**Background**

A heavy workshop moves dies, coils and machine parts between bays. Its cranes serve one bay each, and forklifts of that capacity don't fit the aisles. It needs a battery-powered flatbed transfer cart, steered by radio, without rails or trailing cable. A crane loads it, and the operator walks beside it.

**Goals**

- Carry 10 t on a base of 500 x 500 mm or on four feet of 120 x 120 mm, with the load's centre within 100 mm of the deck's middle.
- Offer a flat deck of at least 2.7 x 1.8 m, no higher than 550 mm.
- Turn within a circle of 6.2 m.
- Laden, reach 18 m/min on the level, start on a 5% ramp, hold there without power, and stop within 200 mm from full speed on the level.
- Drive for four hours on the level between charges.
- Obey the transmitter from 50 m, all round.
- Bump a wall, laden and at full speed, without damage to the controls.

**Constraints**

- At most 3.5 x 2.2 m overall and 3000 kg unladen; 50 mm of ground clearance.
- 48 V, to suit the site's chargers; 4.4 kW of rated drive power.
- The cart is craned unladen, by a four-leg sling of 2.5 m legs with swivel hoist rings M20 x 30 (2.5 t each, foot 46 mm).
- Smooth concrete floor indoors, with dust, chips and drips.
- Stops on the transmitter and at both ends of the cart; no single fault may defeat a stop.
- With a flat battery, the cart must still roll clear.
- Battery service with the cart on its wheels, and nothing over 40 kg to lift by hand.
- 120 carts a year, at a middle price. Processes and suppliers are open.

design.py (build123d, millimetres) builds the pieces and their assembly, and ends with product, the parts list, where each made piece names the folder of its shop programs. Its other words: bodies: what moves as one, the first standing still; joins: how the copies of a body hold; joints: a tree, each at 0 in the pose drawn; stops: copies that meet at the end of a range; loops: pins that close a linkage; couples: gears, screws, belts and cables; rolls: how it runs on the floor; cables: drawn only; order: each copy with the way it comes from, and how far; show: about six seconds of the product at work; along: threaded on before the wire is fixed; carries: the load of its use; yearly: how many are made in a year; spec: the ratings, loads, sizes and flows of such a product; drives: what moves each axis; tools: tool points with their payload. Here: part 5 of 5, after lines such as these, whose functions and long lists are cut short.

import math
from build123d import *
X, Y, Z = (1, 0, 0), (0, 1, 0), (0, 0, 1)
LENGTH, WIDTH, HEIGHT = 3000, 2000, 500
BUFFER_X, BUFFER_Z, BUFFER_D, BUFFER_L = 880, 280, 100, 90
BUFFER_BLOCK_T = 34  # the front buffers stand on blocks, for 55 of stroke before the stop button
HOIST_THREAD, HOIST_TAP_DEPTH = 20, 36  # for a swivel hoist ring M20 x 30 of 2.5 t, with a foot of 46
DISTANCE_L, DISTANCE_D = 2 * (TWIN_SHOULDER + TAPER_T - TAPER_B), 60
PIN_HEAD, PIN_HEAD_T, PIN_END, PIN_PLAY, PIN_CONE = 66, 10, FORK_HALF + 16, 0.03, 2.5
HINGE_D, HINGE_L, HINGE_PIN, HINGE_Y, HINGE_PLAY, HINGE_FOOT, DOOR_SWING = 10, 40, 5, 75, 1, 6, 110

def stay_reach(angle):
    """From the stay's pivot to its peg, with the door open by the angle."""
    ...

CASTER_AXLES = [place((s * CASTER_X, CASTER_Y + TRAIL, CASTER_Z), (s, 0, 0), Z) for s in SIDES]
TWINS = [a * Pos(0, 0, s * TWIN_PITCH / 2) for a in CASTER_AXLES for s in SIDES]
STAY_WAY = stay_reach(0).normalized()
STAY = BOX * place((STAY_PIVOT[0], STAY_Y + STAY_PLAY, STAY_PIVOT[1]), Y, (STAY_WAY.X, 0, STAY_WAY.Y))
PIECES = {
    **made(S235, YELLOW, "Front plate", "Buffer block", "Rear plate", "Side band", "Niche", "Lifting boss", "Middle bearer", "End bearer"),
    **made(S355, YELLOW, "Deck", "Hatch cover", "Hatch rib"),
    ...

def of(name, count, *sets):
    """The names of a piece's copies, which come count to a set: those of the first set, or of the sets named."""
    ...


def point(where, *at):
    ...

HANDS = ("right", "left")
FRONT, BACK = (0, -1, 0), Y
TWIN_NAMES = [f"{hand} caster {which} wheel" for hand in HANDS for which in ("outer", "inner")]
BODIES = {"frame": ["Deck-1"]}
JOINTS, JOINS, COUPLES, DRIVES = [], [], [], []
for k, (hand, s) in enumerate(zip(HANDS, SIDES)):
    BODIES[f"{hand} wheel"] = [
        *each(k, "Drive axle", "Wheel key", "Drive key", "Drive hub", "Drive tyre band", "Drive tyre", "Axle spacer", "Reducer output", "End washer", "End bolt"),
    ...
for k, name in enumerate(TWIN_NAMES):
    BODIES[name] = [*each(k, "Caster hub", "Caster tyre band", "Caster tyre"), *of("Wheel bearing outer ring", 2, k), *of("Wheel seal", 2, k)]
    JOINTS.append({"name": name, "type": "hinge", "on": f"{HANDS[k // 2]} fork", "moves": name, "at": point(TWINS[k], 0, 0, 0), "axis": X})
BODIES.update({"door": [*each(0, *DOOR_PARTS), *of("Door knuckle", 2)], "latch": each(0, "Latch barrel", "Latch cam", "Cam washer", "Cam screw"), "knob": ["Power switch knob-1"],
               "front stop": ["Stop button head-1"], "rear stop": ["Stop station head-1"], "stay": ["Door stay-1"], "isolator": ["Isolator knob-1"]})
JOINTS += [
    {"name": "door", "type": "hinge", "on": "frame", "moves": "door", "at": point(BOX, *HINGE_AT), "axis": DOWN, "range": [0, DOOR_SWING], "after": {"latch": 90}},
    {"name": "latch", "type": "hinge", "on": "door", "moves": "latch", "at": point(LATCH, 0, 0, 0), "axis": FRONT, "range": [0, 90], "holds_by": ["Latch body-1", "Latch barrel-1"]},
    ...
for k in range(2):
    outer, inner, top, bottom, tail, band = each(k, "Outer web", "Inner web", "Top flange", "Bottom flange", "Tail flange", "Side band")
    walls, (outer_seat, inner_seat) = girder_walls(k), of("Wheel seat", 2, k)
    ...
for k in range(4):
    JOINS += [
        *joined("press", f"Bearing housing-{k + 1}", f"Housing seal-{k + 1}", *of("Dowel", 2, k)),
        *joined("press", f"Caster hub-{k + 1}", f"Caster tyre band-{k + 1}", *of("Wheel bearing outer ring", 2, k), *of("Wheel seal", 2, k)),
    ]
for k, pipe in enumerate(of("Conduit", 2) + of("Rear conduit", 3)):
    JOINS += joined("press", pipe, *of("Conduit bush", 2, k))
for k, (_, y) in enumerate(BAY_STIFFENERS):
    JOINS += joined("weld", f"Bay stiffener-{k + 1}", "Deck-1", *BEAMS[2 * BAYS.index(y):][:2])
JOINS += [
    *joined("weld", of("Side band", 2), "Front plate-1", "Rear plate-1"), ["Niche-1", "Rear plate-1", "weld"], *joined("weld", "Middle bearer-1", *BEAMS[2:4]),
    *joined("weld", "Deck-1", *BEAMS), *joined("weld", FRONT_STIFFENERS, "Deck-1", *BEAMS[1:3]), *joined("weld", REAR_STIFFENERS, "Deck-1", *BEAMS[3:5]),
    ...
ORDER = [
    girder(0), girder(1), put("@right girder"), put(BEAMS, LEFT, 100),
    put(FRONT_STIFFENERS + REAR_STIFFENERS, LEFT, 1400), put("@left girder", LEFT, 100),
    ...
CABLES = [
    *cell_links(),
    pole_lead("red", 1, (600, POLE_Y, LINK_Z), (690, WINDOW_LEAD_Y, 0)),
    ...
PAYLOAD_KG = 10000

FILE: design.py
product = {
    "name": "Remote-controlled battery transfer cart, 10 t",
    "yearly": 120,
    "pieces": PIECES,
    "bodies": BODIES,
    "joins": JOINS,
    "joints": JOINTS,
    "loops": [{"between": ["stay", "frame"], "type": "slot", "at": point(STAY, stay_reach(0).length, 0, 0), "axis": Z, "along": [STAY_WAY.X, -STAY_WAY.Y, 0]}],
    "stops": [{"joint": "door", "at": DOOR_SWING, "between": ["Door stay-1", "Stay peg-1"]}],
    "couples": COUPLES,
    "drives": DRIVES,
    "tools": [{"on": "Deck-1", "at": [0, 0, HEIGHT], "payload_kg": PAYLOAD_KG}],
    "rolls": {"along": FRONT, "wheels": [*[[f"{hand} wheel", f"Drive tyre-{k + 1}"] for k, hand in enumerate(HANDS)],
                                         *[[name, f"Caster tyre-{k + 1}"] for k, name in enumerate(TWIN_NAMES)]]},
    "carries": [{"on": ["Deck-1"], "newtons": round(9.81 * PAYLOAD_KG)}],
    "cables": CABLES,  # the ties that bundle them between glands and conduits are left out
    "order": ORDER,
    "show": [
        {"move": {"roll": 700}, "seconds": 2.1},
        {"move": {"roll": 350, "right swivel": 180, "left swivel": 180}, "seconds": 1.2},
        {"move": {"roll": -350}, "seconds": 2.1},
        {"move": {"roll": 0, "right swivel": 0, "left swivel": 0}, "seconds": 1.2},
    ],
    "spec": {"grams": 2680000, "size": [WIDTH, LENGTH + 2 * BUFFER_L + BUFFER_BLOCK_T, HEIGHT], "volts": 48, "watts": 4400,
             "mates": [[boss, f"M{HOIST_THREAD}"] for boss in of("Lifting boss", 4)],  # the hoist rings are the crane's tackle, and come off for work
             "flows": [{"of": "grease", "bar": 1, "in": point(CASTER_AXLES[0], 0, 0, PIN_END - 12), "out": point(TWINS[0], DISTANCE_D / 2 - 1.5, 0, 0), "bore": 3}]},
}
